**Hand-over after the visit to the rehabilitation clinic**

The clinic trains stroke and spinal patients who cannot yet stand. Today two therapists move the legs by hand. They want a gait trainer: two powered exoskeleton legs carried by a wheeled lifting frame, pushed by one attendant. We expect to build 150 a year.

**Patients**
- 155 to 190 cm tall, up to 100 kg, hips 330 to 400 mm broad.
- They may give no muscle help and may hang with their full weight (1,000 N).

**Use**
- Pick the patient up from a backless stool up to 600 mm wide, hip joints 650 mm above the floor, and bring them upright within 20 s.
- Hip: 95° flexion, 15° extension. Knee: straight to 100°. Both powered, at least 100°/s.
- Ankle: 10° up, 20° down, unpowered.
- Loads: 500 N on one foot, 300 N on a patient's hand support, 300 N on an attendant's handle, 200 N forward lean at the shoulders.
- Patient and attendant must each reach a stop. Without power nobody may drop, and the attendant must be able to lower the patient.

**Place**
- Indoors, level floors, wiped with disinfectant. Whatever closes round the legs should come off for washing.
- Doors are 1,100 mm wide and 2,100 mm high. Mass at most 110 kg.
- Where the lift closes on fixed parts, finger gaps to ISO 13854.

**Supply and signals**
- Their chargers serve 25.6 V batteries. One charge must give 1.3 h at a mean 120 W.
- Their EEG cap sends by Bluetooth, and the trainer must receive it.

**Our side**
We are a machine-building shop. Tube and sheet come from our inch-size stock, and this volume carries no dedicated assembly line.

# The design

**What a limp 100 kg patient asks**

Three loads govern. The first is the patient's 1,000 N hanging at the hips, possibly all on one side. The second is a limp leg. For a tall 100 kg patient it weighs about 16 kg, centred 0.42 m below the hip. The machine's own leg adds about 11 kg at 0.43 m. Held straight at angle a, that needs (16 × 0.42 + 11 × 0.43) × 9.81 × sin a = 112 × sin a N m, so 47 N m at a 25° step. The third is the 500 N on a foot, which stands inboard of its link.

By body proportions, thigh and shank each run from about 380 to 467 mm for these patients.

**Carrying from behind**

Two columns beside the patient would shorten the levers. They would also stand where the therapist works, and two drives would have to run in step. I put one column behind, with the hip axis 635 mm ahead of it. Two arms reach forward from a carrier on the column.

The base is a U with 728 mm between its rails, so the stool fits inside while the front castors trail. The front castors stand at 767 mm. Trailing by 38 mm they touch the floor at 729, still 94 mm ahead of the hips.

The arms are 44.45 × 3 mm steel tube, braced from below at 450 mm. If one arm takes the whole patient, plus 300 N on a fully extended grip, the bending stress at the brace is (1,000 × 185 + 300 × 539) / 3,795 mm³ = 91 MPa.

**A lift that holds on at full height**

A post 82.55 mm square stands inside a sleeve 101.6 mm square. The post is stainless, so its sliding faces need no paint. The sleeve is S355 with a 3.4 mm wall.

The actuator would be tidiest inside the post, but its gearbox measures 72 × 116 mm and the bore is 77. It stands 132 mm behind, which makes the patient's moment 1,000 × 0.767 = 767 N m. At the top of the 500 mm stroke the upper and lower guide pads are still 392 mm apart, so the patient alone loads a pad with 2.0 kN.

Eight acetal pads, 75 mm across and 5 mm thick, guide the sleeve, with peel shims to set the play. I accept their friction: the lifted load is about 1,680 N and I estimate 3,000 N at the actuator, which gives 4,000 N at 28 mm/s.

**Weight goes round the joints**

The patient hangs in two leg loops. Each hangs by a 50 mm strap from a rounded bar directly over the hip axis, in the fixed half of the joint. The load passes through the hip seat and clamp into the arm, and never through gears or joint bearing. Belt, back pad and shoulder straps only steady the trunk.

**Torque from a flat motor**

A flat outer-rotor motor gives 1.8 N m, 4 N m at peak. One planetary stage of 5.33 would yield 9.6 N m, far too little. Two stages make 28.4 to 1. At 90 % efficiency that is 46 N m lasting and 102 N m peak, rated 45 and 100 at 110°/s.

Both stages share one 78-tooth ring of module 0.8. Its 70 mm outside passes through the ring-shaped drive board and 4.5 mm into the stator's 76 mm bore, so the board needs no height of its own. At peak each second-stage planet pin carries 100 / (3 × 0.0192) = 1.74 kN.

One crossed roller bearing, 50 × 80 × 13, holds the leg sideways. The 500 N on the foot, 78 mm inboard of it, makes 39 N m against a static 672. A spoked steel disc between gearbox and upper link measures torque. Steel pins in arc slots stop each joint mechanically.

**One machine for every patient**

Thigh and shank telescope from 370 to 490 mm. A plain friction clamp could creep under a standing load, so a dog screw enters holes at 5 mm steps. Its 3.5 mm dog sees 500 / 9.6 = 52 MPa in shear. The aluminium bar, 28.5 × 16 mm, carries 100 N m at about 62 MPa through a locking hole.

For hip width, two separately set arms could leave the patient off centre. One screw with left and right threads moves both by 70 mm each, on profile rails. Two racks and a pinion keep the back unit midway. One arm with the whole patient and 300 N on its grip loads each carriage with (1,000 × 576 + 300 × 930) / 100 / 2 = 4.3 kN, against 6.37.

**Made 150 times a year**

The frame is sawn and bent tube with cut plate, welded and painted. The rail strips are milled after welding, because welding would pull the rail seats out of line. Joint seats and brackets are milled from 6061-T6.

Housings are moulded in ABS, since formed sheet would need every boss and rib bonded on. Moulding asks for 2.5 mm walls and 1° of draft. The 3,600 planets a year are hobbed and case-hardened.

I buy castors, actuator, battery, power unit, computer, motors, bearings, rails, buckles and plugs.

**Power, stops and moving cables**

The battery and power unit sit low at the rear. A coiled cord follows the lift up to the computer behind the patient's back, and one power cable loops to each hip and on to its knee. Stop buttons sit in both grips, on the back unit and on the attendant's hand control. They cut all five drives.

The lift has its own brake and a ring for lowering by hand. The leg joints have no brakes. After a stop, their shorted windings let a raised leg sink slowly while the loops hold the patient.

**Assembly and service**

The base comes first, then the actuator and the low housings, then the column, then the carrier with its arms. Joint modules are built on the bench and joined into legs. Legs and back unit are pushed onto the arms as one unit and clamped. Signal leads plug in under the back unit, so a leg comes off with that unit shut. A motor's stator and drive board lift out without opening the gears.

**Check against the brief**

- **Patient size:** met. Links run 370 to 490 mm, and the space between the leg loops' adjusters 285 to 425 mm.
- **Stool and rise:** the rise is met, the room at the seat is to be measured. The rails leave 728 mm, but the pedals of front castors turned inward only 2 × (389.6 − 102.4) = 574 mm, so these must be locked trailing or moved outward. The hip axis travels from 590 to 1,090 mm. The tallest patient rises from 650 to about 1,007 mm in 13 s. Plugged in from behind, the hip cable's plug would hang 137 mm below the hip axis with the thigh level, and a seat 600 mm wide would foul it. The cable's inlet is therefore in the outer face of the hip cover's cable wing, clear of the rotor, where the plug reaches only 68 + 8.5 = 77 mm below the axis. Whether the cover, which reaches 85 mm below the axis, and the cable's loop outside it clear the seat is to be measured.
- **Joint travel and speed:** met. Hip 108° and 21°, knee 2° beyond straight to 112°, ankle 15° and 25°, 110°/s.
- **Limp leg:** a 25° step needs 47 N m, just above the lasting 45 but well under the peak; to be tested in motion. A straight leg held level needs 112 N m, above the peak. If the clinic wants that, the hip needs a stronger motor.
- **Full patient weight:** the carriages pass as worked above. Steel that holds a patient up is usually kept to 2.5 against breaking. For the arms that is 360 / 2.5 = 144 MPa, which they keep at the brace. Behind it, where arm and brace turn sideways to the slider, they take 1,000 × 0.537 + 300 × 0.891 = 804 N m. That stress is still to be worked out, and may ask for thicker tube. The sleeve may see 470 / 2.5 = 188 MPa. At the actuator's full force I estimate 270 MPa in a sleeve wall of 2.5 mm, so the wall is 3.4 mm. It bends as a plate under the actuator's lugs, which brings it to 270 × (2.5 / 3.4)² = 146 MPa. That is still a weak spot, to be tested. The castors miss the one-sided case: a front one then takes 0.88 × 0.80 of the patient's 1,000 N and about 220 N of the machine, some 920 N, against a rating of 80 kg (785 N). With the patient in the middle it takes 660 N. On the loaded side, 300 N on the extended grip adds 300 × 1.33 × 0.94 = 375 N, so the front castors must be rated 150 kg (1,470 N). Larger wheels may raise the base, so the castor and the base's height are still to be worked out together. The model below has neither these castors nor the buckles that the leg loops need for washing, and must not be released without them.
- **Foot, 500 N:** the 12 mm ankle pin sees 500 × 77 / 170 = 226 MPa, against 900 at yield for 42CrMo4, quenched and tempered. The inner plastic bush sees about 19 MPa; its wear is to be tested.
- **Hand support, 300 N:** 110 MPa in the extended grip tube when pressed down, against 205 at yield. Met. A sideways push at the top puts 300 × 182 / 12.7 = 4.3 kN on the lock's dog, or 391 MPa on its hole's edge, so the tube needs a stronger guide against turning, to be tested.
- **Attendant's handle, 300 N:** 101 MPa, bending and twist combined, against 235 at yield. Met.
- **Shoulder lean, 200 N:** about 90 MPa in the back plate, which yields at 276. Met.
- **Doors:** met. The width is 830 mm, or 984 with castors turned outward; the height is 1,824 mm fully raised.
- **Mass:** my budget is 85 kg, but the pieces as sized add up to about 100. Neither proves 110 yet; to be weighed with the stronger castors. Pockets in the back beam and a window in the column foot already save weight.
- **Battery:** 25.6 V × 7.2 Ah = 184 Wh, or 1.5 h at 120 W. If walking draws 5.5 A, 1.3 h takes 7.15 Ah and leaves no reserve, so the battery must grow. To be tested.
- **Stops and loss of power:** provided, to be tested. Pad friction leaves 1,680 − 1,320 = 360 N for lowering; if it sticks, the pads must stand further apart.
- **Finger gaps:** the lowered sleeve stops 25 mm above the actuator's cheeks. The other gaps are to be surveyed.
- **Washing:** partly missed. The cuffs come off, and so do the instep straps. Riveted on, these could only be wiped, so strap and ladder are each held by two M4 screws in the heel cup, without cement, and the screws get fresh thread lock after each washing. The wear of their threads in the aluminium is to be tested. The leg loops are stitched round their bars and can only be wiped. Each loop's hanging strap needs, in place of its stitching, a buckle that cannot open under load and holds 15 kN like the loop's adjuster, to be proved at 2.5 times the full 1,000 N. The strap lies flat on the hip seat, so room for the buckle is still to be worked out.
- **Disinfectant:** not shown. Alcohol crazes acrylic, so discs, panel and placard need another plastic; the ABS is to be tried with the clinic's agent.
- **EEG link:** the bought computer has the receiver. To be tested.

One trade-off remains. The column holds the pelvis level, so the standing knee must bend as the frame rolls over the foot. The clinic must still say whether that suits its training.

design.py (build123d, millimetres) builds the pieces and their assembly, and ends with product, the parts list, where each made piece names the folder of its shop programs. Its other words: bodies: what moves as one, the first standing still; joins: how the copies of a body hold; joints: a tree, each at 0 in the pose drawn; stops: copies that meet at the end of a range; couples: gears, screws, belts and cables; rolls: how it runs on the floor; cables: drawn only; order: each copy with the way it comes from, and how far; show: about six seconds of the product at work; along: threaded on before the wire is fixed; slings: cloth or cord fast to two bodies; bends: pressed aside as the other moves; carries: the load of its use; yearly: how many are made in a year; spec: the ratings, loads, sizes and flows of such a product; drives: what moves each axis; tools: tool points with their payload. Part 1 of 6:

FILE: design.py
"""Frame-mounted gait rehabilitation exoskeleton: two powered legs on a lifting column and a wheeled U-base."""

import functools
import math

from build123d import *


LEFT, RIGHT = 1, -1
PITCH = {2: 0.4, 3: 0.5, 4: 0.7, 5: 0.8, 6: 1.0, 8: 1.25, 10: 1.5, 12: 1.75}  # ISO coarse threads
CLEAR = {2: 2.4, 3: 3.4, 4: 4.5, 5: 5.5, 6: 6.6, 8: 9, 10: 11, 12: 12.5}  # clearance holes
HEAD_BORE = {3: 6.5, 4: 8, 5: 10, 6: 11, 8: 15}  # counterbores for ISO 4762
LEAD, TIGHT = 0.5, 0.03  # lead-in of seats and spigots; interference of pins and bearings
FINGER = 25  # the gap that does not crush a finger, ISO 13854
SHELL, DRAFT, RIB_DRAFT = 2.5, 1, 0.6  # wall and draft of the moulded housings
SLOPE, RIB_SLOPE = (math.tan(math.radians(a)) for a in (DRAFT, RIB_DRAFT))
PILOT, TAPPING_CLEAR, BOSS, BOSS_H = 2.7, 3.9, 6.4, 18  # for 3.5 mm screws in plastic
WELL, WELL_FLOOR, PILLAR = 7.4, 3, 11  # hollow pillars, in which the screw heads sit

# ---- pose
HIP_ANGLE = {RIGHT: 24, LEFT: -18}  # flexion
KNEE_ANGLE = {RIGHT: 26, LEFT: 4}
THIGH = SHANK = 450
LINK_RANGE = (370, 490)
HIP_RANGE, KNEE_RANGE, ANKLE_RANGE = (-21, 108), (-2, 112), (-25, 15)
LIFT_DOWN, LIFT_UP = 428, 72
WIDTH_TRAVEL = 70  # each side: hip width 318 to 458
GRIP_TRAVEL = 120

# ---- base
BASE_TOP, BASE_FRONT, BASE_WIDTH = 185, 796, 830
RAIL_W, RAIL_H, CROSS_W, BASE_WALL, BASE_R = 50.8, 69.85, 88.9, 2, 4
BASE_LOW, RAIL_Y = BASE_TOP - RAIL_H, (BASE_WIDTH - RAIL_W) / 2
CROSS_WALL, END_CAP_T = 2, 3.04
RAIL_X = (-CROSS_W / 2 + END_CAP_T, BASE_FRONT - END_CAP_T)
CROSS_HALF = RAIL_Y - RAIL_W / 2
CROSS_VENT = (-101, 18)  # a screw closes this welding vent in the crossbar's front
CASTOR_X, CASTOR_TOP, CASTOR_SCREW_Z = (-15, 767), 112, 132
CASTOR_STEM, CASTOR_BOSS_D, CASTOR_BOSS_H, CASTOR_SEAT = 22, 38, 44, 37.9
WHEEL_D, WHEEL_W, TRAIL, FORK_W = 75, 28, 38, 48
SADDLE_T, FOOT_T, FOOT_X, FOOT_Y = 1.9, 9.53, 96, 176
FOOT_WINDOW = 60  # inside the stub, where the plate carries nothing
FOOT_Z = BASE_TOP + SADDLE_T
FOOT_TOP = FOOT_Z + FOOT_T
FOOT_BOLTS = [(x, y) for x in (-28, 28) for y in (-68, 68)]
CRUSH_D, CRUSH_WALL = 15.875, 2.3
SADDLE = ([(-(CROSS_W + SADDLE_T) / 2, -RAIL_H + 2), (-(CROSS_W + SADDLE_T) / 2, SADDLE_T / 2), ((CROSS_W + SADDLE_T) / 2, SADDLE_T / 2), ((CROSS_W + SADDLE_T) / 2, -RAIL_H + 2)], [2, 2], SADDLE_T)

# ---- column
STUB, STUB_WALL, STUB_H = 76.2, 3, 140
WELD_NUT = (14, 6.5)  # DIN 929 M8: across flats, height
RIVET_NUTS, RIVET_NUT_HEAD = {4: (6, 9, 10, 4.5)}, 1  # hole, head, length and thread
POST, POST_WALL, POST_Z = 82.55, 2.7, (203, 1250)  # its bore takes the coated stub at the limits of both tubes
POST_SCREW_Z, POST_SCREW_X = (220, 246), 18
POST_SHIM = (58, 128, 0.46)  # on each face of the stub, chosen from 0.3 to 0.61 so that the screws clamp the post solid
SLEEVE, SLEEVE_WALL, SLEEVE_Z = 101.6, 3.4, (710, 1746)  # cold drawn, without a bead inside; 146 MPa under the lugs at the actuator's full force
PAD_D, PAD_T, PAD_SPIGOT, PAD_Z = 75, 5, 18, (748, 1212)  # guide pads, wide enough to bear beside the corners of the tubes
PAD_SHIM = 1  # under each pad, peeled to between 0 and 2 so that each pair of tubes has 0.25 of play
ACTUATOR_X, EYE_Z, EYE_W, EYE_PIN = -132, (236, 1552), 28, 12
ACTUATOR_TUBE, ACTUATOR_ROD, ACTUATOR_TOP = 48, 24, 1043
LIFT_FORCE, LIFT_SPEED, LIFT_MOTOR = 4000, 28, (60, 88)  # it raises 1680 N, 3000 N with the pads' friction, from sitting to standing in 13 s
LUG_T, SPACER_D, SPACER_WALL = 4.76, 19.05, 3
DOUBLER_T, DOUBLER_RIM, LUG_PAD, LUG_FOOT = 3.04, 3, (90, 104), (-22, 62)  # plates welded on the sleeve under handles, gearbox and lugs
CHEEK_Y, CHEEK_TOP = POST / 2 + 0.2, SLEEVE_Z[0] - LIFT_DOWN - FINGER
TOWER_X, TOWER_Y, TOWER_Z, TRAY_T = (-178, -86), 105, (206, 596), 3.04
TOWER_SEAM = sum(TOWER_X) / 2
TOWER_FEET = [(x, y) for x in (TOWER_X[0] + 7, TOWER_X[1] - 7) for y in (-TOWER_Y + 24, TOWER_Y - 24)]
TOWER_BOSS_X = TOWER_X[1] - BOSS_H
TOWER_SCREWS = [(y, TOWER_Z[1] - 13) for y in (-TOWER_Y + 24, TOWER_Y - 24)]
SEAM_STRIP, SEAM_LEVELS = (24, 320, 3.04), range(256, 557, 75)
SEAM_SCREWS, SEAM_Y = [(TOWER_SEAM - SEAM_STRIP[0] / 4, z) for z in SEAM_LEVELS], TOWER_Y - SHELL - SEAM_STRIP[0] / 2 * SLOPE
BATTERY, BATTERY_AT = (74, 56, 280), (TOWER_SEAM, 60, 290)
FUSE, FUSE_AT = (14, 18, 24), (TOWER_X[1] - 15, BATTERY_AT[1] - BATTERY[1] / 2, 540)  # on the battery's terminal
SWITCH_AT, TOWER_PORTS = (-76, 445), [(60, 250), (78, 250)]
BOX_X, BOX_Y, BOX_SEAM, BOX_TOP = (-56, 44), (152, 288), 250, 305  # behind the crossbar's face, out of the heel's way
BOX_MID = (sum(BOX_X) / 2, sum(BOX_Y) / 2)
BOX_FIXINGS, UNIT_STUD_D, UNIT_FOOT_T = [(0, -44), (0, 44)], 10, 6  # screws go from inside the crossbar into the power unit's stand-offs, which pass through the box's floor
CHARGE_AT, LID_STEP, LID_CROWN = (27, 20), 1, 290  # the charging socket lies low in the outer end, toward the rear; the lid stands back from the seam and is arched
BOX_PORTS = [(x, z) for z in (20, 42) for x in (-10, 10)]
BOX_SCREWS = [(x, y) for x in (-36, 36) for y in (-30, 30)]
HANDLE_D, HANDLE_WALL, HANDLE_Z, HANDLE_X = 25.4, 1.6, 1350, -12
CONTROL_Y, CONTROL_L = 87, 176
HANDLE_PLATE, HANDLE_SCREWS = (80, 84), [(x, z) for x in (-29, 29) for z in (-31, 31)]
HANDLE_PATH, HANDLE_R = [(0, 0, 0), (0, 170, 0), (-172, 170, 0)], 60
HOOD_T, HOOD_BACK, HOOD_H, HOOD_SCREWS = 1.21, -84, 84, [(6, 24), (6, 66)]
HOOD = ([(22, -(SLEEVE + HOOD_T) / 2), (HOOD_BACK, -(SLEEVE + HOOD_T) / 2), (HOOD_BACK, (SLEEVE + HOOD_T) / 2), (22, (SLEEVE + HOOD_T) / 2)], [3, 3], HOOD_T)
PLACARD, PLACARD_Z = (230, 330, 5), 1422

# ---- carrier, inside
BEAM_D, BEAM_H, BEAM_WALL, BEAM_END, CARRIER_Z = 25.4, 127, 3, 247, 1190
GUIDE_Z, GUIDE_Y, GUIDE_L, GUIDE_H = (CARRIER_Z - 50, CARRIER_Z + 50), 152, 196, 16  # miniature profile rail 15
GUIDE_HOLES = [40 * k for k in range(-2, 3)]
GUIDE_W, STRIP_W, STRIP_T, GUIDE_SEAT = 15, 19, 6.35, 5  # a strip under each rail, milled to its seat after welding
BLOCK_Y, BLOCK_HOLES = (157, 219), [(a, b) for a in (-12.5, 12.5) for b in (-12.5, 12.5)]
SLIDER_X, SLIDER_T, SLIDER_Y, SLIDER_H = SLEEVE / 2 + GUIDE_H, 7.94, sum(BLOCK_Y) / 2, 138
SLIDER_SINK, SLIDER_STOCK = 1.5, 9.53  # spot faces; the plate before both its sides are faced
SPINDLE_X, SPINDLE_Z, SPINDLE_D, SPINDLE_LEAD = 98, 1232, 12, 3  # 23 turns from end to end
NUT_D, NUT_LUG_T, NUT_SCREWS, NUT_LUG_SCREWS = 20, 9.53, (-15, 15), (-16, 16)
GEARBOX_X, GEARBOX_FOOT, GEARBOX_SCREWS = SLEEVE / 2 + DOUBLER_T, (70, 48, 4.75), [(y, z) for y in (-29, 29) for z in (-17, 17)]
CASE_X, CASE_SEAM, CASE_Y, CASE_Z = (15, 125), 52, 270, (1114, 1266)
CASE_MID = sum(CASE_Z) / 2
CASE_SCREWS, CASE_FIXINGS = (-54, 54), (100, 210)
CASE_SCREW_Y = CASE_Y - 12
PRY_Y, PRY_NOTCH = 95, (12, 3)  # two notches in the top seam, to lever the front off
SIDE_PLATE_X, SIDE_PLATE_T, WASHER_M4 = (4 - SLEEVE / 2, CASE_X[0] - 1), 3.04, (4.3, 9, 0.8)  # it guards the sleeve where the hand control hangs
SIDE_PLATE_SCREWS = [(-6 - 12 * (k % 2), CASE_MID + 22 * k) for k in range(-2, 3)]

# ---- arms and rests
ARM_D, ARM_WALL, ARM_R, ARM_Y, ARM_Z, ARM_END, ARM_ROOT = 44.45, 3, 67, 340, 1180, 675, 96
ARM_FOOT, ARM_FOOT_T, ARM_FOOT_SCREW, ARM_GAP = (38, 8, 38.5), 15.88, 31, 1  # its height, and from where to where it reaches beside the arm's axis
ARM_FEET = [(BLOCK_Y[0], 1), (SLIDER_Y, -1), (BLOCK_Y[1], 1)]  # two above the arm and one below, so that the weldment cannot twist the slider
ARM_X = SLIDER_X + SLIDER_T + ARM_GAP + ARM_D / 2
BRACE_D, BRACE_WALL, BRACE_R, BRACE_Z, BRACE_Y, BRACE_KNEE = 31.75, 2, 50, 1035, 116, 305
CLAMP_X, CLAMP_L, CLAMP_R, CLAMP_SCREWS = 635, 80, 28.5, (-22, 22)
CLAMP_BORE, CLAMP_SLIT, CLAMP_EAR = round(ARM_D + 0.2, 2), 2, (25, 39, -16)  # the ear: from, to and underside
PINCH_SCREWS = [(31.5, x) for x in (-27, 0, 27)]  # 21 kN across the slit hold 330 N m on the bare end of the arm
GRIP_D, GRIP_WALL, GRIP_R, GRIP_LEAN, GRIP_X, GRIP_TOP = 25.4, 2, 51, 12, 830, 1362
GRIP_STEP, GRIP_STUD, GRIP_DOG, GRIP_HOLE = 20, 16, (5.5, 4, 0.8), 5.6  # the dog (ISO 4028 M8) enters a hole, and the stud's shoulder clamps the tube
GRIP_STOP_X, GRIP_SLOT, GRIP_SLOT_EDGE = 688, 6.35, 0.8  # the screw in the sleeve's side runs in a slot, which keeps the grip upright and captive
COLLAR_X, COLLAR_D = (742, 764), 56
RUBBER_D, RUBBER_L, GRIP_OUTLET = 34, 132, 133  # the stop button's lead leaves the tube just under the rubber
BUTTON_D, BUTTON_PITCH, BUTTON_HEAD, BUTTON_KEY, BUTTON_BACK, BUTTON_TRAVEL, BUTTON_BUSH_Z = 16, 1, 18, 12, 33, 2.5, (-10, 5)  # a stop button lies sunk in the top of each grip, under the thumb
LEAD_TIES, TIE_W, TIE_T = (560, 490), 3.6, 1.2  # they hold its lead on the hip bracket
REST_X, REST_L, REST_W, REST_PLATE_T = 560, 212, 108, 4.76
REST_PLATE, REST_FRAME_T = (10, REST_L - 14, 36), 6.35  # from, to and half width
REST_SCREWS = [(x, y) for x in (24, 160) for y in (-29, 29)]
REST_ROWS = [(0, 46, 56), (22, 53, 80), (75, 54, 78), (112, 54, 58), (195, 50, 42), (REST_L, 44, 30)]  # along, half width, height
REST_SEAM = (10, 1.2)  # the seam round the pad's rim: how far below it, and its step

# ---- pelvis and pack
HIP_X, HIP_Z, LEG_Y = 635, 1018, 246  # LEG_Y: inner face of the link seats
BRACKET_T, BRACKET_BAR, BRACKET_Z, BRACKET_POST, BRACKET_POST_Z = 12.7, 16, (1108, 1165), (405, 447), (1082, 1226)
HIP_SCREWS = [(x, z) for x in (-18, 18) for z in (1122, 1151)]
BOW_Z, BOW_SPAN = 1094, 120
RACK, RACK_PLAY, RACK_Z, RACK_OFFSET, RACK_L = 20, 0.2, 1145, 20, 330  # square, so that the pack cannot pitch
PINION_D, PINION_W, PINION_FLOOR = 24, 15.6, 418
PACK_BEAM_X, PACK_BEAM_Y, PACK_BEAM_Z = (404, 440), 90, (1105, 1205)
BEAM_POCKETS, BEAM_POCKET_DEPTH = [(84, (1110, 1135)), (84, (1155, 1182)), (50, (1155, 1200))], 11  # half width and levels, in its rear face
RACK_X = PACK_BEAM_X[1] - (RACK + RACK_PLAY) / 2
PACK_X, PACK_Y, PACK_Z, PACK_SLOPE, PACK_PLATE_T = 312, 100, (1075, 1268), 14, 3.04
PACK_FRONT = PACK_BEAM_X[0] - PACK_PLATE_T
PACK_FIXINGS = [(y, z) for y in (-60, 60) for z in (RACK_Z, 1192)]
PACK_SCREWS = [(side * y, z) for side in (LEFT, RIGHT) for y, z in ((76, 1092), (56, 1232))]
COMPUTER, COMPUTER_Z = (26, 96, 110), 1150
PORT_X, LEG_PORT_Y, SENSOR_PORT_Y, GRIP_PORT = 350, 26, 52, (330, 40)  # under the pack
STOP_TRAVEL = 4  # of the stop button
PANEL_T, PANEL_RIM, STOP_BEZEL = 1.5, 11, 29.5
BACK_T, BACK_Y, BACK_Z, BACK_PAD = 4.76, 128, (1098, 1440), ((62, 30), 256, 1465)  # the pad is a wedge, thicker below
BACK_FACE = PACK_BEAM_X[1] + BACK_T
BACK_SCREWS = [(side * y, z) for side in (LEFT, RIGHT) for y, z in ((80, RACK_Z), (58, 1196))]
BELT_SCREWS = [(y, RACK_Z) for y in (-28, 28)]
HOOP_D, HOOP_WALL, HOOP_Y, HOOP_TOP, HOOP_DEPTH, HOOP_X = 12.7, 1.5, 76, 1445, 24, 431
HOOP_PATH, HOOP_R = [(0, -HOOP_Y, 0), (0, -HOOP_Y, HOOP_TOP - PACK_BEAM_Z[1] + HOOP_DEPTH), (0, HOOP_Y, HOOP_TOP - PACK_BEAM_Z[1] + HOOP_DEPTH), (0, HOOP_Y, 0)], 40
BELT_SIZE, BELT_H, BELT_R, PADDING, WEBBING = (294, 304), 100, 104, 5, 2  # belts and cuffs are bands of even section
BELT_Z, BELT_STRAP_W, BELT_STRAP_Z = RACK_Z - BELT_H / 2, 36, (25, 75)
BELT_PLATE, BELT_PLATE_X = (84, 90, 3.04), BACK_FACE + WEBBING + PADDING  # clamps the belt and both its straps
HIP_DEPTH, CUSHION, CUSHION_WELL = 120, (136, 90), 12  # the lumbar cushion's face lies so far behind the hip axis
LAP, UNDER = 16, PADDING + 0.8  # a band's outer end lies so far past the last bend but one of its inner end, and so much further out
LADDER_W, LADDER_T, LADDER_PITCH, LADDER_TAIL, LADDER_WRAP, BUCKLE_L = 22, 4, 4, 56, 60, 36
BELT_TAIL, BELT_FLAP = 220, 40  # ladder beyond the buckle, and inner flap along the side: the girth goes from 860 to 1175, for waists up to 1080
BELT_CORNER = (BELT_SIZE[0] / 2 - BELT_R - PADDING, BELT_SIZE[1] / 2 - BELT_R - PADDING)
BELT_X = BACK_FACE + WEBBING + BELT_SIZE[0] / 2
SLING_W, SLING_GAP = 50, 0.2  # polyester webbing of 15 kN, and the gap between its two runs
HANGER_SLOT, HANGER_Z, HANGER_R = (62, 10), (1177, 1193), 6  # a slot and a rounded bar in the hip seat, right over the hip axis
LOOP_SIZE, LOOP_R, LOOP_DROP, LOOP_END, ADJUSTER_X = (240, 152), 60, 94, 54, 41  # a leg loop falls so far from the hip axis to the crotch
SEAT_PAD_X, SEAT_PAD_Z, SEAT_PAD_R, SEAT_PAD_T = (470, 570), (890, 1015), 60, 3
WING_STRAP, WING_STRAP_AT, WING_STRAP_LEAN, WING_LOCK_AT = (38, 195), (106, -38), 15, 58
SHOULDER_Y, SHOULDER_W, SHOULDER_ROOT = 100, 55, 1385
SHOULDER_SCREWS = [(side * SHOULDER_Y, SHOULDER_ROOT + 22) for side in (LEFT, RIGHT)]
TAB_Z, TAB_ANGLE = (1190, 1235), 20  # a shoulder ladder's root is box-stitched over this height onto a tab of the belt
CHEST_Z, CHEST_LEAN, CHEST_TURN, CHEST_R = 1262, 17, 34, 100  # from that height the shoulder strap leans back along the chest, and then turns toward the shoulder
CHEST_BUCKLE, CHEST_L, CHEST_TOP = 140, 208, 138  # along the chest; the ladder takes in 150 and lets out 85

# ---- joint module: z runs outward along the axis, the link hangs toward -y
MODULE, SUN_TEETH, PLANET_TEETH, RING_TEETH, BACKLASH = 0.8, 18, 30, 78, 0.05
GEAR_CASE = 0.2  # depth of the hard case on suns and planets, which leaves their teeth a tough core
ORBIT = MODULE * (SUN_TEETH + PLANET_TEETH) / 2
STAGE = 1 + RING_TEETH / SUN_TEETH  # 5.33 a stage, 28.4 in all
PLANET_W, PLANET_PIN, NEEDLE_D, SHIM_T = 9, 6, 10, 0.5  # needle bearing HK0609
ROLLER_D, ROLLER_OD, ROLLER_Z = 50, 80, (3, 16)  # crossed roller bearing 50 x 80 x 13
ROLLER_SHIM = 0.3  # on each ring, chosen at assembly so that the ring is nipped when its flange seats
ROLLER_TOP = ROLLER_Z[1] + ROLLER_SHIM - TIGHT
SEAT_D, SEAT_T, SEAT_W, COLLAR_W = 128, 18, 58, 47
RING_TIP = MODULE * (RING_TEETH - 1.5)  # shortened, to clear the planets' root fillets
RING_D, RING_FLANGE, RING_Z, RING_CIRCLE = 70, 100, (22, 48.5), 90
CARRIER_TOP, FIRST_Z, FIRST_D, HEX = 22, (32.5, 38.5), 50, 10
SHAFT_Z, SHAFT_TAIL, SHAFT_D, SUN_Z = (10, 73.5), 6, 10, (38.7, 48.5)  # it pilots the rotor before the magnets reach the stator
KEY, KEY_L, KEY_Z, KEY_SEAT, KEYWAY = 3, 10, 67, 1.8, 1.4  # DIN 6885 A 3 x 3 x 10, and its depths in shaft and hub
SUN_BUSH = (7, 15)  # outside and length
TOP_BEARING, LOW_BEARING = (10, 22, 6), (6, 15, 5)  # 6900 and 696
TOP_SEAT, LOW_SEAT, NEEDLE_SEAT = (d - 0.012 for d in (TOP_BEARING[1], LOW_BEARING[1], NEEDLE_D))  # N7, N7 and N6
CUP_FLANGE, CUP_FLANGE_Z, CUP_FLOOR, CUP_TOP = 118, 29, 49, 58
STATOR_ID, STATOR_OD, STATOR_Z, ROTOR_OD, ROTOR_Z = 76, 104, (44, 56), 113, (42, 58)
WINDING_Z = (STATOR_Z[0] - 3, STATOR_Z[1] + 3)
CUP_BOSS, CUP_LAND, STATOR_CLAMP_T, STATOR_CLAMP_CIRCLE = 32, STATOR_Z[1] - 0.1, 3.04, 66  # the stack stands proud of the cup
BELL_D, BELL_Z, BELL_HUB, BELL_TOP, BELL_NOSE = 117, (50, 61.5, 64), 22, 72, 12.5
BOARD_ID, BOARD_OD, BOARD_T, BOARD_GAP, BOARD_CIRCLE, BOARD_ANGLES = 81, 121, 1.6, 1, 108, (45, 135, 225, 315)
BOARD_EARS, BOARD_FORK, BOARD_END = (15.5, 27), -70.5, -96.5  # a fork beside the bar brings the sockets out from under the rotor
EAR_X = sum(BOARD_EARS) / 2
EAR_SCREWS, BUS_PLUGS = ([(side * EAR_X, y) for side in (LEFT, RIGHT)] for y in (-92, -82))
HALL_PLUG, INSOLE_PLUG, ENCODER_PLUG, LIMIT_PLUG = ((x, -65.5) for x in (-16.5, -5.5, 6, 17))
PHASE_ANGLES, LEAD_CIRCLE = (20, 71, 111), 112  # the windings are soldered outside the stator's rim, where an upright iron reaches
SENSOR_D, SENSOR_Z, SENSOR_HUB, SENSOR_BORE, SPOKE_W, SPOKE_R = 90, (-7, -1), 56, 24, 7, (28.5, 35)
HUB_CIRCLE, RIM_CIRCLE = 36, 80
UPPER_D, UPPER_Z = 124, (-17, -1)
STOP_R, STOP_PIN, STOP_SLOT, STOP_DEPTH = 53, 8, 10, 7
LIMIT_R, REFLECTOR_D = STOP_R + 3, 4  # the optical head sees a reflector over the last degree before each stop
GAUGE_ROOM, GROOVE_W, GROOVE_DEPTH, GROOVE_Z = 1.4, 5.2, 7.5, -11.75  # a web parts the gauges from the cable groove
PIN_SEAT, STOP_SEAT, SLIP = PLANET_PIN - TIGHT, STOP_PIN - TIGHT, 0.02
CAP_D, CAP_T, CAP_CIRCLE, CAP_BORE = 52, 3.04, 43, 34
ENCODER_D, ENCODER_Z, ENCODER_HOLES, SENSOR_LIP = 30, -10.5, [(0, -9), (0, 9)], (12, -3)  # it stands on the sensor's lip (bore and top), and the seat goes on over it
SH_H, SH_DEPTH, SH_NOSE, SH_GRIP, SH_RIB = 2.9, 4.2, 3, 2, 0.06  # side-entry sockets and plugs of the JST SH series, which hold by friction ribs
GAUGE_ANGLES, GAUGE_SOCKET_R, LEAD_SOCKET_R = range(0, 360, 90), 10.8, 12.8  # each gauge's socket lies 45 degrees further round
HOLDER_D, HOLDER_Z, MAGNET = 9.5, (-7, 16.5), (6, 3)

# ---- links
BAR_W, BAR_T, BAR_EDGE, BAR_LEAD, BAR_PLAY, BAR_R = 28.5, 16, 2.5, 1, 0.15, 2.5  # milled all round; its chamfers clear BAR_R, the corner of its socket
BAR_Z = SEAT_T + BAR_T / 2
TAIL_END, TAIL_CAP_T, COLLAR_END = 244, 9.53, 276
LINK_GUIDE_START, LINK_GUIDE_TOP, LOCK_AT = 178, 39, 267
FLUTES, FLUTE_ENDS, FLUTE_W, FLUTE_DEPTH = (-15, -5, 5, 15), (-271, -258), 4, 1  # on the collar's face
LOCK_STEP, LOCK_DOG, LOCK_SINK, LOCK_SEAT = 5, (3.5, 4.5, 1.5), 0.6, 0.35  # the countersinks all but meet, so the dog's cone always finds a hole, and the stud's end seats in it
DRAG_AT, DRAG_D, DRAG_T, DRAG_POCKET = (0, -232), 10, 4, 3.25  # drags on the unlocked bar with about 90 N, more than the lower leg weighs
TICK_L, TICK_W, TICK_DEPTH = 8, 1.2, 0.3
LINK_GUIDE_SCREWS = [(x, -s) for x in (-18.9, 18.9) for s in (186, 207, 228)]
GUIDE_PIN, GUIDE_PINS = 5, [(-18.9, -196.5), (18.9, -250)]  # dowels, which take the joint's torque
COVER_SCREWS = [(x, -s) for x in (-20, 20) for s in (102, 170)]  # above and below the shin guard
COVER_PILOT, COVER_CLEAR, COVER_BOSS = 2.8, 4.6, 8.4  # for 4.2 mm screws
GUARD_AT, GUARD_W, GUARD_T = -136, 56, 6.35  # 140 MPa at the knee's peak torque
SHIN_SCREWS = [(-21, GUARD_AT), (21, GUARD_AT)]
SOCKET_DEPTH, SOCKET_PLAY, KNEE_SOCKET, ANKLE_SOCKET, BAR_SCREWS = 24, 0.15, 93, 50, (5.5, 17.5)  # the play leaves room for the bar's hard anodising
SHANK_SCREWS = [(0, ANKLE_SOCKET + s) for s in (11, 25)]  # they close the holes by which the shank bar hangs in the anodising bath
BAR_TOP = LINK_RANGE[0] - 72  # from the lower axis to the bar's upper end
BAR_STOP = 8  # stop screw, from the upper end
NECK_END, SHELL_AT = 135, 118
CUFF_SCREWS = [(0, SHELL_AT - 9), (0, SHELL_AT + 9)]
COVER_D, COVER_TOP, COVER_BLEND, DISC_D, DISC_T, WING_FLOOR_T = 130, 79, 6, 104, 1.5, 2
TAIL_ROWS = [(30, 37, 64), (72, 33, 59), (108, 30, 54), (TAIL_END, 30, 54)]  # from the axis, half width, height; the covers' sides lean by the draft
HIP_WING = [(0, 62), (26, 58), (85, 22), (85, -62), (58, -84), (58, -232), (0, -232)]  # cable room behind the tail
KNEE_WING = [(0, -60), (48, -80), (48, -205), (0, -205)]  # it begins a finger's room below the thigh bar of the bent knee
WING_TOP, CABLE_Z = 45, 31
MAIN_D, CABLE_D, CORD_D, THIN_D, GROMMET_WALL = 9, 8, 6, 4, 2
TOWER_CABLES, BOX_CABLES = (CABLE_D, MAIN_D), (CABLE_D, CORD_D, MAIN_D, MAIN_D)  # actuator and battery; actuator, hand control, battery and pack
SOCKET_D, SOCKET_BACK, PLUG_L = 12, 9, 52
SIGNAL_D, SIGNAL_BACK, SIGNAL_THREAD, SIGNAL_PLUG_L = 10, 12, (-3.5, 3), 40  # M8 connectors to IEC 61076-2-104
HIP_PORTS = ((68, -50), (41, -232))  # in from outside, so that no plug hangs beside the seat, and out down the link
KNEE_PORTS = ((48, -125), (37, -205), (48, -150))  # with the shortest thigh and the knee fully bent, plug and cable pass behind the hip cover; the third takes the encoder lead
TAIL_CAP_SCREWS = [(-14, 45), (14, 45)]
STRAP_AT, STRAP_W = (113, 196), 33
STRAP = ([(-31, -1), (-31, 55), (26, 55), (59, 45), (59, -1)], [12, 20, 7], WEBBING)
WING_END = STRAP_AT[1] + STRAP_W + 3
SLING_WING = [(-50, -78, 25), (45, -78), (105, -20), (170, -20, 20), (170, -85, 20), (105, -128), (66, -WING_END), (-50, -WING_END, 14)]
THIGH_CUFF, THIGH_CUFF_Z, THIGH_CUFF_AHEAD = (152, 150), (42, 88, 148), 6
SHANK_CUFF, SHANK_CUFF_Z, SHANK_CUFF_AHEAD = (138, 138), (-176, -100, -78), 22
CUFF_R, SHELL_W, CUFF_SHELL_T = 52, 56, 6.35  # 103 MPa at its screws, at the hip's peak torque and the shortest thigh
BINDERS, BINDER_D, BINDER_L, BINDER_HEAD = [(y, z) for y in (-7.5, 7.5) for z in (-12, 12)], 5, 8, (14, 1.2)  # binding posts, whose heads sink into the padding

# ---- ankle and foot
BLOCK_W, BLOCK_LOW, BLOCK_Z, BLOCK_BORE_Z = 76, -36, (4, 44), 31.8
ANKLE_COVER_T, ANKLE_COVER_RIM, ANKLE_WELL = 1.52, 2, 21
ANKLE_COVER_SCREWS = [(x, y) for x in (-29, 29) for y in (-27, 17)]
BUSH_D, BUSH_OD, BUSH_L = 12, 14, 12
SPRING_R, SPRING_D, SPRING_L, SPRING_ROOM = 22, 12, 30.5, 14  # 32 long when free
ANKLE_STOP_R, ANKLE_STOP_AT, ANKLE_PIN_TOP = 26, 85, BLOCK_BORE_Z + 1.1
FOOT_BRACKET_Z, SOLE = (-13, 2.9), -62
SOLE_T, TREAD_T, SOLE_X, SOLE_W, SOLE_Y = 7.94, 4, (-72, 165), 104, 68
SOLE_SCREWS = (-26, 0, 26)
HEEL_Y, HEEL_FRONT, HEEL_T, INSTEP_Y, INSTEP_H = 48.5, 56, 3.04, 52, 128
HEEL = ([(HEEL_FRONT, -HEEL_Y), (-69, -HEEL_Y), (-69, HEEL_Y), (HEEL_FRONT, HEEL_Y)], [40, 40], HEEL_T)
INSTEP = ([(-INSTEP_Y, 0), (-INSTEP_Y, INSTEP_H), (3, INSTEP_H)], [46], 4)
INSTEP_LADDER = ([(-INSTEP_Y, 4), (-INSTEP_Y, INSTEP_H + LADDER_T), (48, INSTEP_H + LADDER_T)], [46], LADDER_T)
HEEL_H, INSTEP_W, INSTEP_LEAN, INSOLE_T = 40, 36, 40, 4  # under the shoe
INSTEP_ROOT, INSTEP_SCREWS = (33, 13), (15, 26)  # M4, along the strap


# ================================================================ drawing helpers
DOWN, UP = (Align.CENTER, Align.CENTER, Align.MAX), (Align.CENTER, Align.CENTER, Align.MIN)


def on_circle(d, angles):
    return [(d / 2 * math.cos(math.radians(a)), d / 2 * math.sin(math.radians(a))) for a in angles]


RING_SCREWS = on_circle(RING_CIRCLE, [22.5 + 45 * k for k in range(8)])
RIM_SCREWS = on_circle(RIM_CIRCLE, [22.5 + 45 * k for k in range(8)])
HUB_SCREWS = on_circle(HUB_CIRCLE, range(30, 360, 60))
CAP_SCREWS = on_circle(CAP_CIRCLE, (90, 210, 330))
BOARD_SCREWS = on_circle(BOARD_CIRCLE, BOARD_ANGLES)
STATOR_SCREWS = on_circle(STATOR_CLAMP_CIRCLE, range(0, 360, 90))
PLANET_ANGLES = (0, 120, 240)


def face_at(normal, at):
    """The plane that looks along normal ("+X" ... "-Z") at that coordinate, and how two sizes lie in it: (y, z), (x, z) or (x, y)."""
    k, way = "XYZ".index(normal[1]), Vector(*[(1 if normal[0] == "+" else -1) * (a == normal[1]) for a in "XYZ"])
    return lambda u, v: Plane(origin=tuple([u, v][:k] + [at] + [u, v][k:]), z_dir=way).location


def holes(normal, at, points, d, depth, lead=0):
    """Holes into the face that looks along normal."""
    with Locations(*[face_at(normal, at)(*p) for p in points]):
        Cylinder(d / 2, depth, align=DOWN, mode=Mode.SUBTRACT)
        if lead:
            Cone(d / 2 - 0.1, d / 2 + lead, lead + 0.1, align=DOWN, mode=Mode.SUBTRACT)


def tapped(normal, at, points, d, depth, core=None):
    """Tapped holes; the core is drilled three pitches further, or to the depth given."""
    holes(normal, at, points, d, depth)
    holes(normal, at, points, round(d - PITCH[d] + 0.001, 1), core or depth + 3 * PITCH[d])


def counterbored(normal, at, points, d, depth, sink):
    holes(normal, at, points, CLEAR[d], depth)
    holes(normal, at, points, HEAD_BORE[d], sink)


def countersunk(normal, at, points, d, depth):
    holes(normal, at, points, CLEAR[d], depth, lead=1.12 * d - CLEAR[d] / 2)


def posts(normal, at, points, d, height):
    """Round bosses that stand on that face."""
    with Locations(*[face_at(normal, at)(*p) for p in points]):
        Cylinder(d / 2, height, align=UP)


def block(x, y, z, r=0, along=Axis.Z, mode=Mode.ADD):
    """A box between pairs of coordinates, its edges along one axis rounded."""
    box = Solid.make_box(x[1] - x[0], y[1] - y[0], z[1] - z[0], Plane((x[0], y[0], z[0])))
    return add(box.fillet(r, box.edges().filter_by(along)) if r else box, mode=mode)


def about(half, middle=0):
    return (middle - half, middle + half)


def outline(points):
    """A face through corners (u, v) or (u, v, radius)."""
    face = Face(Wire.make_polygon([p[:2] for p in points]))
    for p in points:
        if len(p) > 2:
            face = face.fillet_2d(p[2], [min(face.vertices(), key=lambda v: math.dist((v.X, v.Y), p[:2]))])
    return face if face.normal_at().Z > 0 else -face


def rounded_rectangle(x, y, r):
    return outline([(-x / 2, -y / 2, r), (x / 2, -y / 2, r), (x / 2, y / 2, r), (-x / 2, y / 2, r)])


def prism(face, normal, span, mode=Mode.ADD):
    """Extrudes a flat outline between two coordinates along X (it lies in y, z), Y (x, z) or Z (x, y)."""
    plane = {"X": Plane.YZ.offset(span[0]), "Y": Plane.XZ.offset(-span[1]), "Z": Plane.XY.offset(span[0])}[normal]
    return extrude(plane * face, amount=span[1] - span[0], dir=plane.z_dir, mode=mode)


def chamfered(points):
    """The corners (radius, z) of a turned outline given as (diameter, z) or (diameter, z, chamfer)."""
    flat, out = [Vector(p[0] / 2, p[1]) for p in points], []
    for k, p in enumerate(points):
        near = (flat[k - 1], flat[(k + 1) % len(flat)])
        out += [flat[k] + (q - flat[k]).normalized() * p[2] for q in near] if len(p) > 2 else [flat[k]]
    return [(v.X, v.Y) for v in out]


def turned(points, mode=Mode.ADD):
    return revolve(Plane.XZ * outline(chamfered(points)), axis=Axis.Z, mode=mode)


def ring(inner, outer, z):
    return [(inner, z[0]), (outer, z[0]), (outer, z[1]), (inner, z[1])]


def box_section(w, h, wall, r):
    with BuildSketch() as section:
        RectangleRounded(w, h, r)
        RectangleRounded(w - 2 * wall, h - 2 * wall, max(r - wall, 0.5), mode=Mode.SUBTRACT)
    return section.face()


def bends_of(corners, radii):
    """For each corner of a line that is rounded to those radii: where the arc starts and ends, its centre and its angle."""
    p, out = [Vector(*c) for c in corners], []
    for a, b, c, r in zip(p, p[1:], p[2:], radii):
        u, v = (b - a).normalized(), (c - b).normalized()
        angle = u.get_angle(v)
        back = r * math.tan(math.radians(angle) / 2)
        out.append((b - u * back, b + v * back, b + (v - u).normalized() * math.hypot(r, back), angle))
    return out


def rounded_line(corners, radii):
    edges, last = [], Vector(*corners[0])
    for (start, end, centre, _), r in zip(bends_of(corners, radii), radii):
        edges += [Edge.make_line(last, start), Edge.make_three_point_arc(start, centre + ((start + end) / 2 - centre).normalized() * r, end)]
        last = end
    return Wire(edges + [Edge.make_line(last, corners[-1])])


def strip(corners, radii, t):
    """The edge view of a bent sheet or band: its middle line runs through the corners, and radii are inside radii."""
    p = [Vector(*c) for c in corners]
    ways = [(b - a).normalized() for a, b in zip(p, p[1:])]
    normals, sides = [Vector(-w.Y, w.X) for w in ways], []
    mitres = [normals[0], *((a + b) / (1 + a.dot(b)) for a, b in zip(normals, normals[1:])), normals[-1]]
    for hand in (1, -1):
        line = [tuple(c + m * hand * t / 2) for c, m in zip(p, mitres)]
        sides.append(rounded_line(line, [r + t * (hand * a.cross(b).Z < 0) for r, a, b in zip(radii, ways, ways[1:])]))
    ends = [Edge.make_line(p[k] + mitres[k] * t / 2, p[k] - mitres[k] * t / 2) for k in (0, -1)]
    return Face(Wire([*sides[0].edges(), *sides[1].edges(), *ends]))


def outer_end(size, r):
    """Where the outer end of a padded band lies, across."""
    return LAP + r + PADDING - size[1] / 2


def loop(size, r, way=1):
    """A padded band that opens at the front (way 1) or the back (way -1), where one end slides under the other: outside sizes fore and aft, and across."""
    x, y = way * (size[0] - PADDING) / 2, (size[1] - PADDING) / 2
    inner = x - way * UNDER
    return ([(x, outer_end(size, r)), (x, y), (-x, y), (-x, -y), (inner, -y), (inner, y - UNDER), (x - way * (r + PADDING), y - UNDER)], [r] * 4 + [r - UNDER], PADDING)


def tube(path, r, d, wall=0):
    line = rounded_line(path, [r] * (len(path) - 2))
    with BuildSketch(Plane(origin=path[0], z_dir=Vector(*path[1]) - Vector(*path[0]))) as section:
        Circle(d / 2)
        if wall:
            Circle(d / 2 - wall, mode=Mode.SUBTRACT)
    return sweep(section.sketch, path=line)


def teeth(count, root, tip, thickness):
    """An involute outline of 20 degrees between two radii, with that tooth thickness on the pitch circle and a tooth on +x."""
    pitch = MODULE * count / 2
    base = pitch * math.cos(math.radians(20))
    involute = lambda r: math.tan(math.acos(min(base / r, 1))) - math.acos(min(base / r, 1))
    half = lambda r: thickness / 2 / pitch + involute(pitch) - involute(r)
    at = lambda r, a: (r * math.cos(a), r * math.sin(a))
    edges, step, middle = [], 2 * math.pi / count, (root + tip) / 2 + 0.1
    for a in (k * step for k in range(count)):
        edges += [Edge.make_three_point_arc(*(at(r, a - half(r)) for r in (root, middle, tip))), Edge.make_line(at(tip, a - half(tip)), at(tip, a + half(tip))),
                  Edge.make_three_point_arc(*(at(r, a + half(r)) for r in (tip, middle, root))), Edge.make_line(at(root, a + half(root)), at(root, a + step - half(root)))]
    return Face(Wire(edges))


def gear(count):
    return teeth(count, MODULE * (count / 2 - 1.25), MODULE * (count / 2 + 1), math.pi * MODULE / 2 - BACKLASH)


def ring_bore():
    return Rot(0, 0, 180 / RING_TEETH) * teeth(RING_TEETH, MODULE * (RING_TEETH / 2 - 1.05), MODULE * (RING_TEETH / 2 + 1.25), math.pi * MODULE / 2 + BACKLASH)


def hexagon(across):
    return outline(on_circle(across / math.cos(math.radians(30)), range(30, 390, 60)))


def arc_slot(r, width, middle, half):
    with BuildSketch() as slot:
        SlotArc(Edge.make_three_point_arc(*on_circle(2 * r, (middle - half, middle, middle + half))), width)
    return slot.face()


def star(d, lobes):
    with BuildSketch() as shape:
        Circle(d / 2)
        with PolarLocations(0.62 * d, lobes):
            Circle(0.21 * d, mode=Mode.SUBTRACT)
    return shape.face()


def drafted(face, height, soft=0):
    """A flat outline drawn up along z with the mould's draft, its far edge rounded."""
    body = Solid.extrude(face, (0, 0, height))
    body = body.draft(body.faces().filter_by(Plane.XY, reverse=True), Plane.XY.offset(face.center().Z), DRAFT)
    return body.fillet(soft, body.faces().sort_by(Axis.Z)[-1].edges()) if soft else body


def bosses(normal, at, points, d, length, mode=Mode.SUBTRACT):
    """Drafted pins that end on the face that looks along normal; taken from a shell's room, they stand in the shell."""
    with Locations(*[face_at(normal, at)(*p) for p in points]):
        Cone(d / 2 + length * RIB_SLOPE, d / 2, length, align=DOWN, mode=mode)


def wells(normal, at, points):
    """The hollows of pillars that end on the face that looks along normal."""
    with BuildPart() as pins:
        bosses(normal, at - WELL_FLOOR * (1 if normal[0] == "+" else -1), points, WELL, 100, Mode.ADD)
    return pins.part


def screw_wells(normal, at, points, d=TAPPING_CLEAR):
    holes(normal, at, points, d, WELL_FLOOR)
    add(wells(normal, at, points), mode=Mode.SUBTRACT)


def leaning(at, out, pull, height):
    """The place of a fitting on a drafted wall, at that height over the mould's parting."""
    return Plane(origin=Vector(at) - Vector(out) * height * SLOPE, z_dir=Vector(out) + Vector(pull) * SLOPE).location


def drilled_at(place, d):
    with Locations(place):
        Cylinder(d / 2, 2 * SHELL + 2, mode=Mode.SUBTRACT)


# ================================================================ hip and knee module
def stop_seats(swing):
    """One for the left leg and one for the right."""
    return on_circle(2 * STOP_R, [90 + side * sum(swing) / 2 for side in (LEFT, RIGHT)])


def seat_plan():
    with BuildSketch() as plan:
        Circle(SEAT_D / 2)
        add(outline([(-SEAT_W / 2, 0), (-SEAT_W / 2, -TAIL_END + 12, 7), (-COLLAR_W / 2, -TAIL_END, 7), (-COLLAR_W / 2, -COLLAR_END, 3),
                     (COLLAR_W / 2, -COLLAR_END, 3), (COLLAR_W / 2, -TAIL_END, 7), (SEAT_W / 2, -TAIL_END + 12, 7), (SEAT_W / 2, 0)]))
        fillet(plan.vertices().filter_by(lambda v: abs(abs(v.X) - SEAT_W / 2) < 0.01 and v.Y > -SEAT_D), 12)
    return plan.face()


def link_seat(swing):
    """The lower link: it holds the crossed roller bearing and the ring gear, and its tail carries the telescopic bar."""
    with BuildPart() as seat:
        extrude(seat_plan(), amount=SEAT_T)
        holes("+Z", SEAT_T, [(0, 0)], ROLLER_OD, SEAT_T - ROLLER_Z[0], LEAD)
        holes("+Z", SEAT_T, [(0, 0)], ROLLER_OD - 9, SEAT_T)
        # the ends of this pocket stop the bar's screw
        block(about(13), (BAR_TOP - BAR_STOP - LINK_RANGE[1] - 4.25, BAR_TOP - BAR_STOP - LINK_RANGE[0] + 4.25), (4, SEAT_T), 6.5, mode=Mode.SUBTRACT)
        tapped("+Z", SEAT_T, RING_SCREWS + LINK_GUIDE_SCREWS, 4, 11)
        holes("+Z", SEAT_T, GUIDE_PINS, GUIDE_PIN - TIGHT, 9, 0.3)
        holes("+Z", SEAT_T, GUIDE_PINS, GUIDE_PIN - 0.2, SEAT_T)
        holes("-Z", 0, stop_seats(swing), STOP_SEAT, 20 - STOP_DEPTH, LEAD)
        holes("-Z", 0, stop_seats(swing), STOP_PIN - 0.2, SEAT_T)
        holes("-Z", 0, [(0, -LIMIT_R)], 6.1, SEAT_T)  # optical limit head
        holes("-Z", 0, COVER_SCREWS, COVER_CLEAR, SEAT_T)
        holes("-Z", 0, COVER_SCREWS, 8.5, 12)
        tapped("+Z", SEAT_T, EAR_SCREWS, 3, 9)
        holes("+Z", SEAT_T, [DRAG_AT], DRAG_D + 0.5, DRAG_POCKET)
        holes("+Z", SEAT_T, [DRAG_AT], CLEAR[3], SEAT_T)  # to push a worn pad out
    return seat.part


def make_hip_link_seat():
    return link_seat(HIP_RANGE)


def make_knee_link_seat():
    """Only this one takes a shin guard, so a knee cannot be built with the hip's stops."""
    with BuildPart() as seat:
        add(link_seat(KNEE_RANGE))
        tapped("-Z", 0, SHIN_SCREWS, 5, 11)
    return seat.part


RING_GEAR = [(66, ROLLER_TOP, LEAD), (ROLLER_OD - 0.02, ROLLER_TOP, 0.3), (ROLLER_OD - 0.02, SEAT_T), (RING_FLANGE, SEAT_T, LEAD), (RING_FLANGE, RING_Z[0], LEAD), (RING_D - 0.03, RING_Z[0]),
             (RING_D - 0.03, RING_Z[1], LEAD), (RING_TIP, RING_Z[1]), (RING_TIP, RING_Z[0]), (66, RING_Z[0])]


def make_ring_gear():
    """One ring for both stages; its spigot clamps the bearing's outer ring."""
    with BuildPart() as gear_ring:
        turned(RING_GEAR)
        prism(ring_bore(), "Z", RING_Z, Mode.SUBTRACT)
        holes("+Z", RING_Z[0], RING_SCREWS, CLEAR[4], RING_Z[0] - SEAT_T)
    return gear_ring.part


OUTPUT_CARRIER = [(12, 1), (SENSOR_BORE - 0.02, 1, LEAD), (SENSOR_BORE - 0.02, ROLLER_Z[0]), (ROLLER_D, ROLLER_Z[0], LEAD), (ROLLER_D, ROLLER_TOP), (SENSOR_HUB, ROLLER_TOP, LEAD), (SENSOR_HUB, CARRIER_TOP, LEAD),
                  (LOW_SEAT, CARRIER_TOP, 0.3), (LOW_SEAT, CARRIER_TOP - LOW_BEARING[2]), (12, CARRIER_TOP - LOW_BEARING[2])]


def make_output_carrier():
    with BuildPart() as carrier:
        turned(OUTPUT_CARRIER)
        holes("+Z", CARRIER_TOP, on_circle(2 * ORBIT, PLANET_ANGLES), PIN_SEAT, CARRIER_TOP, 0.3)
        tapped("-Z", ROLLER_Z[0], HUB_SCREWS, 5, 10)
    return carrier.part


FIRST_CARRIER = [(HEX - 0.2, FIRST_Z[0]), (FIRST_D, FIRST_Z[0], LEAD), (FIRST_D, FIRST_Z[1], LEAD), (HEX - 0.2, FIRST_Z[1])]


def make_first_carrier():
    with BuildPart() as carrier:
        turned(FIRST_CARRIER)
        prism(hexagon(HEX), "Z", FIRST_Z, Mode.SUBTRACT)
        holes("+Z", FIRST_Z[1], on_circle(2 * ORBIT, PLANET_ANGLES), PIN_SEAT, FIRST_Z[1] - FIRST_Z[0], 0.3)
    return carrier.part


PLANET = [(NEEDLE_SEAT, 0, 0.3), (MODULE * (PLANET_TEETH + 2), 0), (MODULE * (PLANET_TEETH + 2), PLANET_W), (NEEDLE_SEAT, PLANET_W, 0.3)]


def make_planet():
    with BuildPart() as planet:
        turned(PLANET)
        prism(gear(PLANET_TEETH), "Z", (0, PLANET_W), Mode.INTERSECT)
    return planet.part


SUN_TIP = MODULE * (SUN_TEETH + 2)
SECOND_SUN = [(SUN_BUSH[0] - TIGHT, CARRIER_TOP + 0.2, 0.3), (SUN_TIP, CARRIER_TOP + 0.2), (SUN_TIP, FIRST_Z[0]), (11.4, FIRST_Z[0]), (11.4, FIRST_Z[1], 0.3), (SUN_BUSH[0] - TIGHT, FIRST_Z[1], 0.3)]


def make_second_sun():
    """Runs in a bush on the main shaft's tail; its hexagon is pressed into the first carrier."""
    with BuildPart() as sun:
        turned(SECOND_SUN)
        prism(gear(SUN_TEETH), "Z", (0, FIRST_Z[1]), Mode.INTERSECT)
        prism(hexagon(2 * HEX) - hexagon(HEX + TIGHT), "Z", FIRST_Z, Mode.SUBTRACT)
    return sun.part


TAIL_JOURNAL, TOP_JOURNAL = SHAFT_TAIL - SLIP, SHAFT_D - SLIP  # the inner rings slide on with retaining compound, so that no press load goes through the balls
MAIN_SHAFT = [(0, SHAFT_Z[0]), (TAIL_JOURNAL, SHAFT_Z[0], LEAD), (TAIL_JOURNAL, SUN_Z[0]), (SUN_TIP, SUN_Z[0]), (SUN_TIP, SUN_Z[1]), (12, SUN_Z[1]), (12, CUP_TOP - TOP_BEARING[2]),
              (TOP_JOURNAL, CUP_TOP - TOP_BEARING[2]), (TOP_JOURNAL, SHAFT_Z[1], LEAD), (0, SHAFT_Z[1])]


def key_outline():
    with BuildSketch() as slot:
        with Locations((0, KEY_Z)):
            SlotOverall(KEY_L, KEY, rotation=90)
    return slot.face()


def make_rotor_key():
    with BuildPart() as key:
        prism(key_outline(), "X", (SHAFT_D / 2 - KEY_SEAT, SHAFT_D / 2 - KEY_SEAT + KEY))
    return key.part


def make_main_shaft():
    """The first sun is cut on it."""
    with BuildPart() as shaft:
        turned(MAIN_SHAFT)
        prism(gear(SUN_TEETH), "Z", SHAFT_Z, Mode.INTERSECT)
        prism(key_outline(), "X", (SHAFT_D / 2 - KEY_SEAT, SHAFT_D), Mode.SUBTRACT)
    return shaft.part

STATOR_CUP = [(RING_D, RING_Z[0], LEAD), (CUP_FLANGE, RING_Z[0], LEAD), (CUP_FLANGE, CUP_FLANGE_Z, LEAD), (STATOR_ID + 3, CUP_FLANGE_Z), (STATOR_ID + 3, STATOR_Z[0]), (STATOR_ID - 0.05, STATOR_Z[0]),
              (STATOR_ID - 0.05, CUP_LAND, LEAD), (CUP_BOSS, CUP_LAND), (CUP_BOSS, CUP_TOP, LEAD), (TOP_SEAT, CUP_TOP, LEAD), (TOP_SEAT, CUP_TOP - TOP_BEARING[2]), (19, CUP_TOP - TOP_BEARING[2]), (19, CUP_FLOOR), (RING_D, CUP_FLOOR)]


def make_stator_cup():
    """Closes the gear room and carries the stator; its flange is the drive board's heat sink."""
    with BuildPart() as cup:
        turned(STATOR_CUP)
        counterbored("+Z", CUP_FLANGE_Z, RING_SCREWS, 4, CUP_FLANGE_Z - RING_Z[0], 4.5)
        holes("+Z", CUP_FLANGE_Z, BOARD_SCREWS, 3, CUP_FLANGE_Z - RING_Z[0])
        holes("+Z", CUP_LAND, STATOR_SCREWS, 3, CUP_LAND - CUP_FLOOR)
    return cup.part


def make_stator_clamp():
    """Presses the stator's stack on the cup's shoulder; with it off, stator and drive board lift away."""
    with BuildPart() as clamp:
        turned(ring(CUP_BOSS + 0.6, STATOR_ID + 5, (0, STATOR_CLAMP_T)))
        holes("+Z", STATOR_CLAMP_T, STATOR_SCREWS, CLEAR[3], STATOR_CLAMP_T)
    return clamp.part


ROTOR_BELL = [(ROTOR_OD + 0.05, BELL_Z[0], LEAD), (BELL_D, BELL_Z[0], 0.3), (BELL_D, BELL_Z[2], 1), (BELL_HUB, BELL_Z[2]), (BELL_HUB, BELL_TOP, LEAD), (SHAFT_D, BELL_TOP, 0.3),
              (SHAFT_D, ROTOR_Z[1], 0.3), (ROTOR_OD + 0.05, ROTOR_Z[1])]


def make_rotor_bell():
    """Its nose stands on the top bearing's inner ring; a key takes the torque, and a set screw on the key holds it down."""
    with BuildPart() as bell:
        turned(ROTOR_BELL)
        turned(ring(BELL_HUB, ROTOR_OD - 4, (ROTOR_Z[1], BELL_Z[1])), Mode.SUBTRACT)
        turned(ring(BELL_NOSE, BELL_HUB, (ROTOR_Z[1], ROTOR_Z[1] + 1)), Mode.SUBTRACT)
        block((0, SHAFT_D / 2 + KEYWAY), about(KEY / 2), (ROTOR_Z[1], BELL_TOP), mode=Mode.SUBTRACT)
        holes("+Z", BELL_Z[2], on_circle(70, range(30, 360, 60)), 18, BELL_Z[2] - BELL_Z[1])  # vents
        holes("+X", BELL_HUB / 2, [(0, KEY_Z + 1)], 4, BELL_HUB / 2)
    return bell.part


TORQUE_SENSOR = [(SENSOR_LIP[0], SENSOR_Z[0], 0.3), (SENSOR_D - 0.03, SENSOR_Z[0], LEAD), (SENSOR_D - 0.03, SENSOR_Z[1], LEAD), (SENSOR_HUB, SENSOR_Z[1]), (SENSOR_HUB, ROLLER_Z[0], LEAD), (SENSOR_BORE, ROLLER_Z[0], LEAD),
                 (SENSOR_BORE, SENSOR_LIP[1]), SENSOR_LIP]


def make_torque_sensor():
    """Hub and rim are joined by four gauged spokes; the hub clamps the bearing's inner ring. The gauges read shear, so tilt and side load cancel in their bridge."""
    middle, width = sum(SPOKE_R) / 2, SPOKE_R[1] - SPOKE_R[0]
    with BuildPart() as sensor:
        turned(TORQUE_SENSOR)
        for angle in range(45, 360, 90):
            prism(arc_slot(middle, width, angle, 45 - math.degrees((SPOKE_W + width) / 2 / middle)), "Z", SENSOR_Z, Mode.SUBTRACT)
        counterbored("-Z", SENSOR_Z[0], HUB_SCREWS, 5, ROLLER_Z[0] - SENSOR_Z[0], 5.2)
        holes("-Z", SENSOR_Z[0], on_circle(2 * ORBIT, PLANET_ANGLES), PLANET_PIN + SLIP, ROLLER_Z[0] - SENSOR_Z[0])  # three dowels bring the torque from the carrier
        holes("-Z", SENSOR_Z[0], RIM_SCREWS, 5, SENSOR_Z[1] - SENSOR_Z[0])
        holes("-Z", SENSOR_Z[0], ENCODER_HOLES, 2, SENSOR_LIP[1] - SENSOR_Z[0])
    return sensor.part


def upper_seat(neck, swing):
    """What hip and knee seats share: the sensor's recess, the stop slot, the encoder's hollow and its cable groove."""
    with BuildSketch() as plan:
        Circle(UPPER_D / 2)
        add(neck)
        fillet(plan.vertices().filter_by(lambda v: abs(math.hypot(v.X, v.Y) - UPPER_D / 2) < 0.01 and v.Y > 1), 10)
    prism(plan.face(), "Z", UPPER_Z)
    holes("+Z", UPPER_Z[1], [(0, 0)], SENSOR_D, UPPER_Z[1] - SENSOR_Z[0], LEAD)
    holes("+Z", UPPER_Z[1], [(0, 0)], 2 * SPOKE_R[1], UPPER_Z[1] - SENSOR_Z[0] + GAUGE_ROOM)
    holes("-Z", UPPER_Z[0], [(0, 0)], CAP_BORE, UPPER_Z[1] - UPPER_Z[0])
    holes("-Z", UPPER_Z[0], [(0, 0)], CAP_D + 0.3, CAP_T)
    prism(arc_slot(STOP_R, STOP_SLOT, 90, (swing[1] - swing[0]) / 2 - math.degrees((STOP_SLOT - STOP_PIN - 0.03) / 2 / STOP_R)), "Z", (UPPER_Z[1] - STOP_DEPTH, UPPER_Z[1]), Mode.SUBTRACT)
    counterbored("-Z", UPPER_Z[0], RIM_SCREWS, 5, SENSOR_Z[0] - UPPER_Z[0], 5.5)
    holes("-Z", UPPER_Z[0] + CAP_T, CAP_SCREWS, 3, 8)
    block(about(UPPER_D), about(GROOVE_W / 2), (UPPER_Z[0], UPPER_Z[0] + GROOVE_DEPTH), mode=Mode.SUBTRACT)


def make_groove_seal(lead):
    """Sealant that shuts the cable groove at the encoder cap's edge."""
    with BuildPart() as seal:
        block((CAP_D / 2, CAP_D / 2 + 12), about(GROOVE_W / 2), (UPPER_Z[0], UPPER_Z[0] + GROOVE_DEPTH))
        if lead:
            holes("+X", UPPER_D / 2, [(0, GROOVE_Z)], THIN_D, UPPER_D / 2)
    return seal.part


HANGER_AT = HANGER_Z[0] - HANGER_SLOT[1] / 2 - HIP_Z


def make_hip_seat():
    """The seat strap hangs on the bar at its top; each edge that the webbing touches is rounded."""
    top, half, (inner, outer) = HANGER_Z[1] - HIP_Z, CLAMP_L / 2, UPPER_Z
    with BuildPart() as seat:
        upper_seat(outline([(-half, 0), (half, 0), (half, top, 8), (-half, top, 8)]), HIP_RANGE)
        with BuildSketch(Plane.XY.offset(inner)):
            with Locations((0, HANGER_AT)):
                SlotOverall(*HANGER_SLOT)
        extrude(amount=outer - inner, mode=Mode.SUBTRACT)
        fillet(seat.edges(Select.LAST).filter_by(Axis.Z, reverse=True), HANGER_R)
        prism(outline([(-UPPER_D, inner), (top, inner, HANGER_R), (top, outer, HANGER_R), (-UPPER_D, outer)]), "X", about(UPPER_D), Mode.INTERSECT)
        counterbored("-Z", UPPER_Z[0], [(x, z - HIP_Z) for x, z in HIP_SCREWS], 8, UPPER_Z[1] - UPPER_Z[0], 8.5)
    return seat.part


def socket_plan():
    return Pos(0, BAR_Z + SOCKET_PLAY / 2) * rounded_rectangle(BAR_W + SOCKET_PLAY, BAR_T + SOCKET_PLAY, BAR_R)


def bar_socket(mouth, face):
    """The pocket for a bar's end, with a lead-in, and its two screws from the inner face."""
    pocket = socket_plan()
    prism(pocket, "Y", (mouth - SOCKET_DEPTH, mouth), Mode.SUBTRACT)
    extrude(Plane.XZ.offset(LEAD - mouth) * -pocket, amount=LEAD, taper=-45, mode=Mode.SUBTRACT)
    counterbored("-Z", face, [(0, mouth - SOCKET_DEPTH + s) for s in BAR_SCREWS], 6, SEAT_T - face + 1, 6.5)


def make_knee_seat():
    half = COLLAR_W / 2
    with BuildPart() as seat:
        upper_seat(outline([(-half, 0), (half, 0), (half, NECK_END, 8), (-half, NECK_END, 8)]), KNEE_RANGE)
        # the socket's lower corners are cut back, to leave a finger room beside the cover of the bent knee
        prism(outline([(-half + 6, COVER_D / 2 + 2, 3), (half - 6, COVER_D / 2 + 2, 3), (half, KNEE_SOCKET - 14), (half - 4, KNEE_SOCKET), (-half + 4, KNEE_SOCKET), (-half, KNEE_SOCKET - 14)]), "Z", (UPPER_Z[1], LINK_GUIDE_TOP))
        bar_socket(KNEE_SOCKET, UPPER_Z[0])
        holes("-Z", UPPER_Z[0], CUFF_SCREWS, 5, UPPER_Z[1] - UPPER_Z[0])
    return seat.part
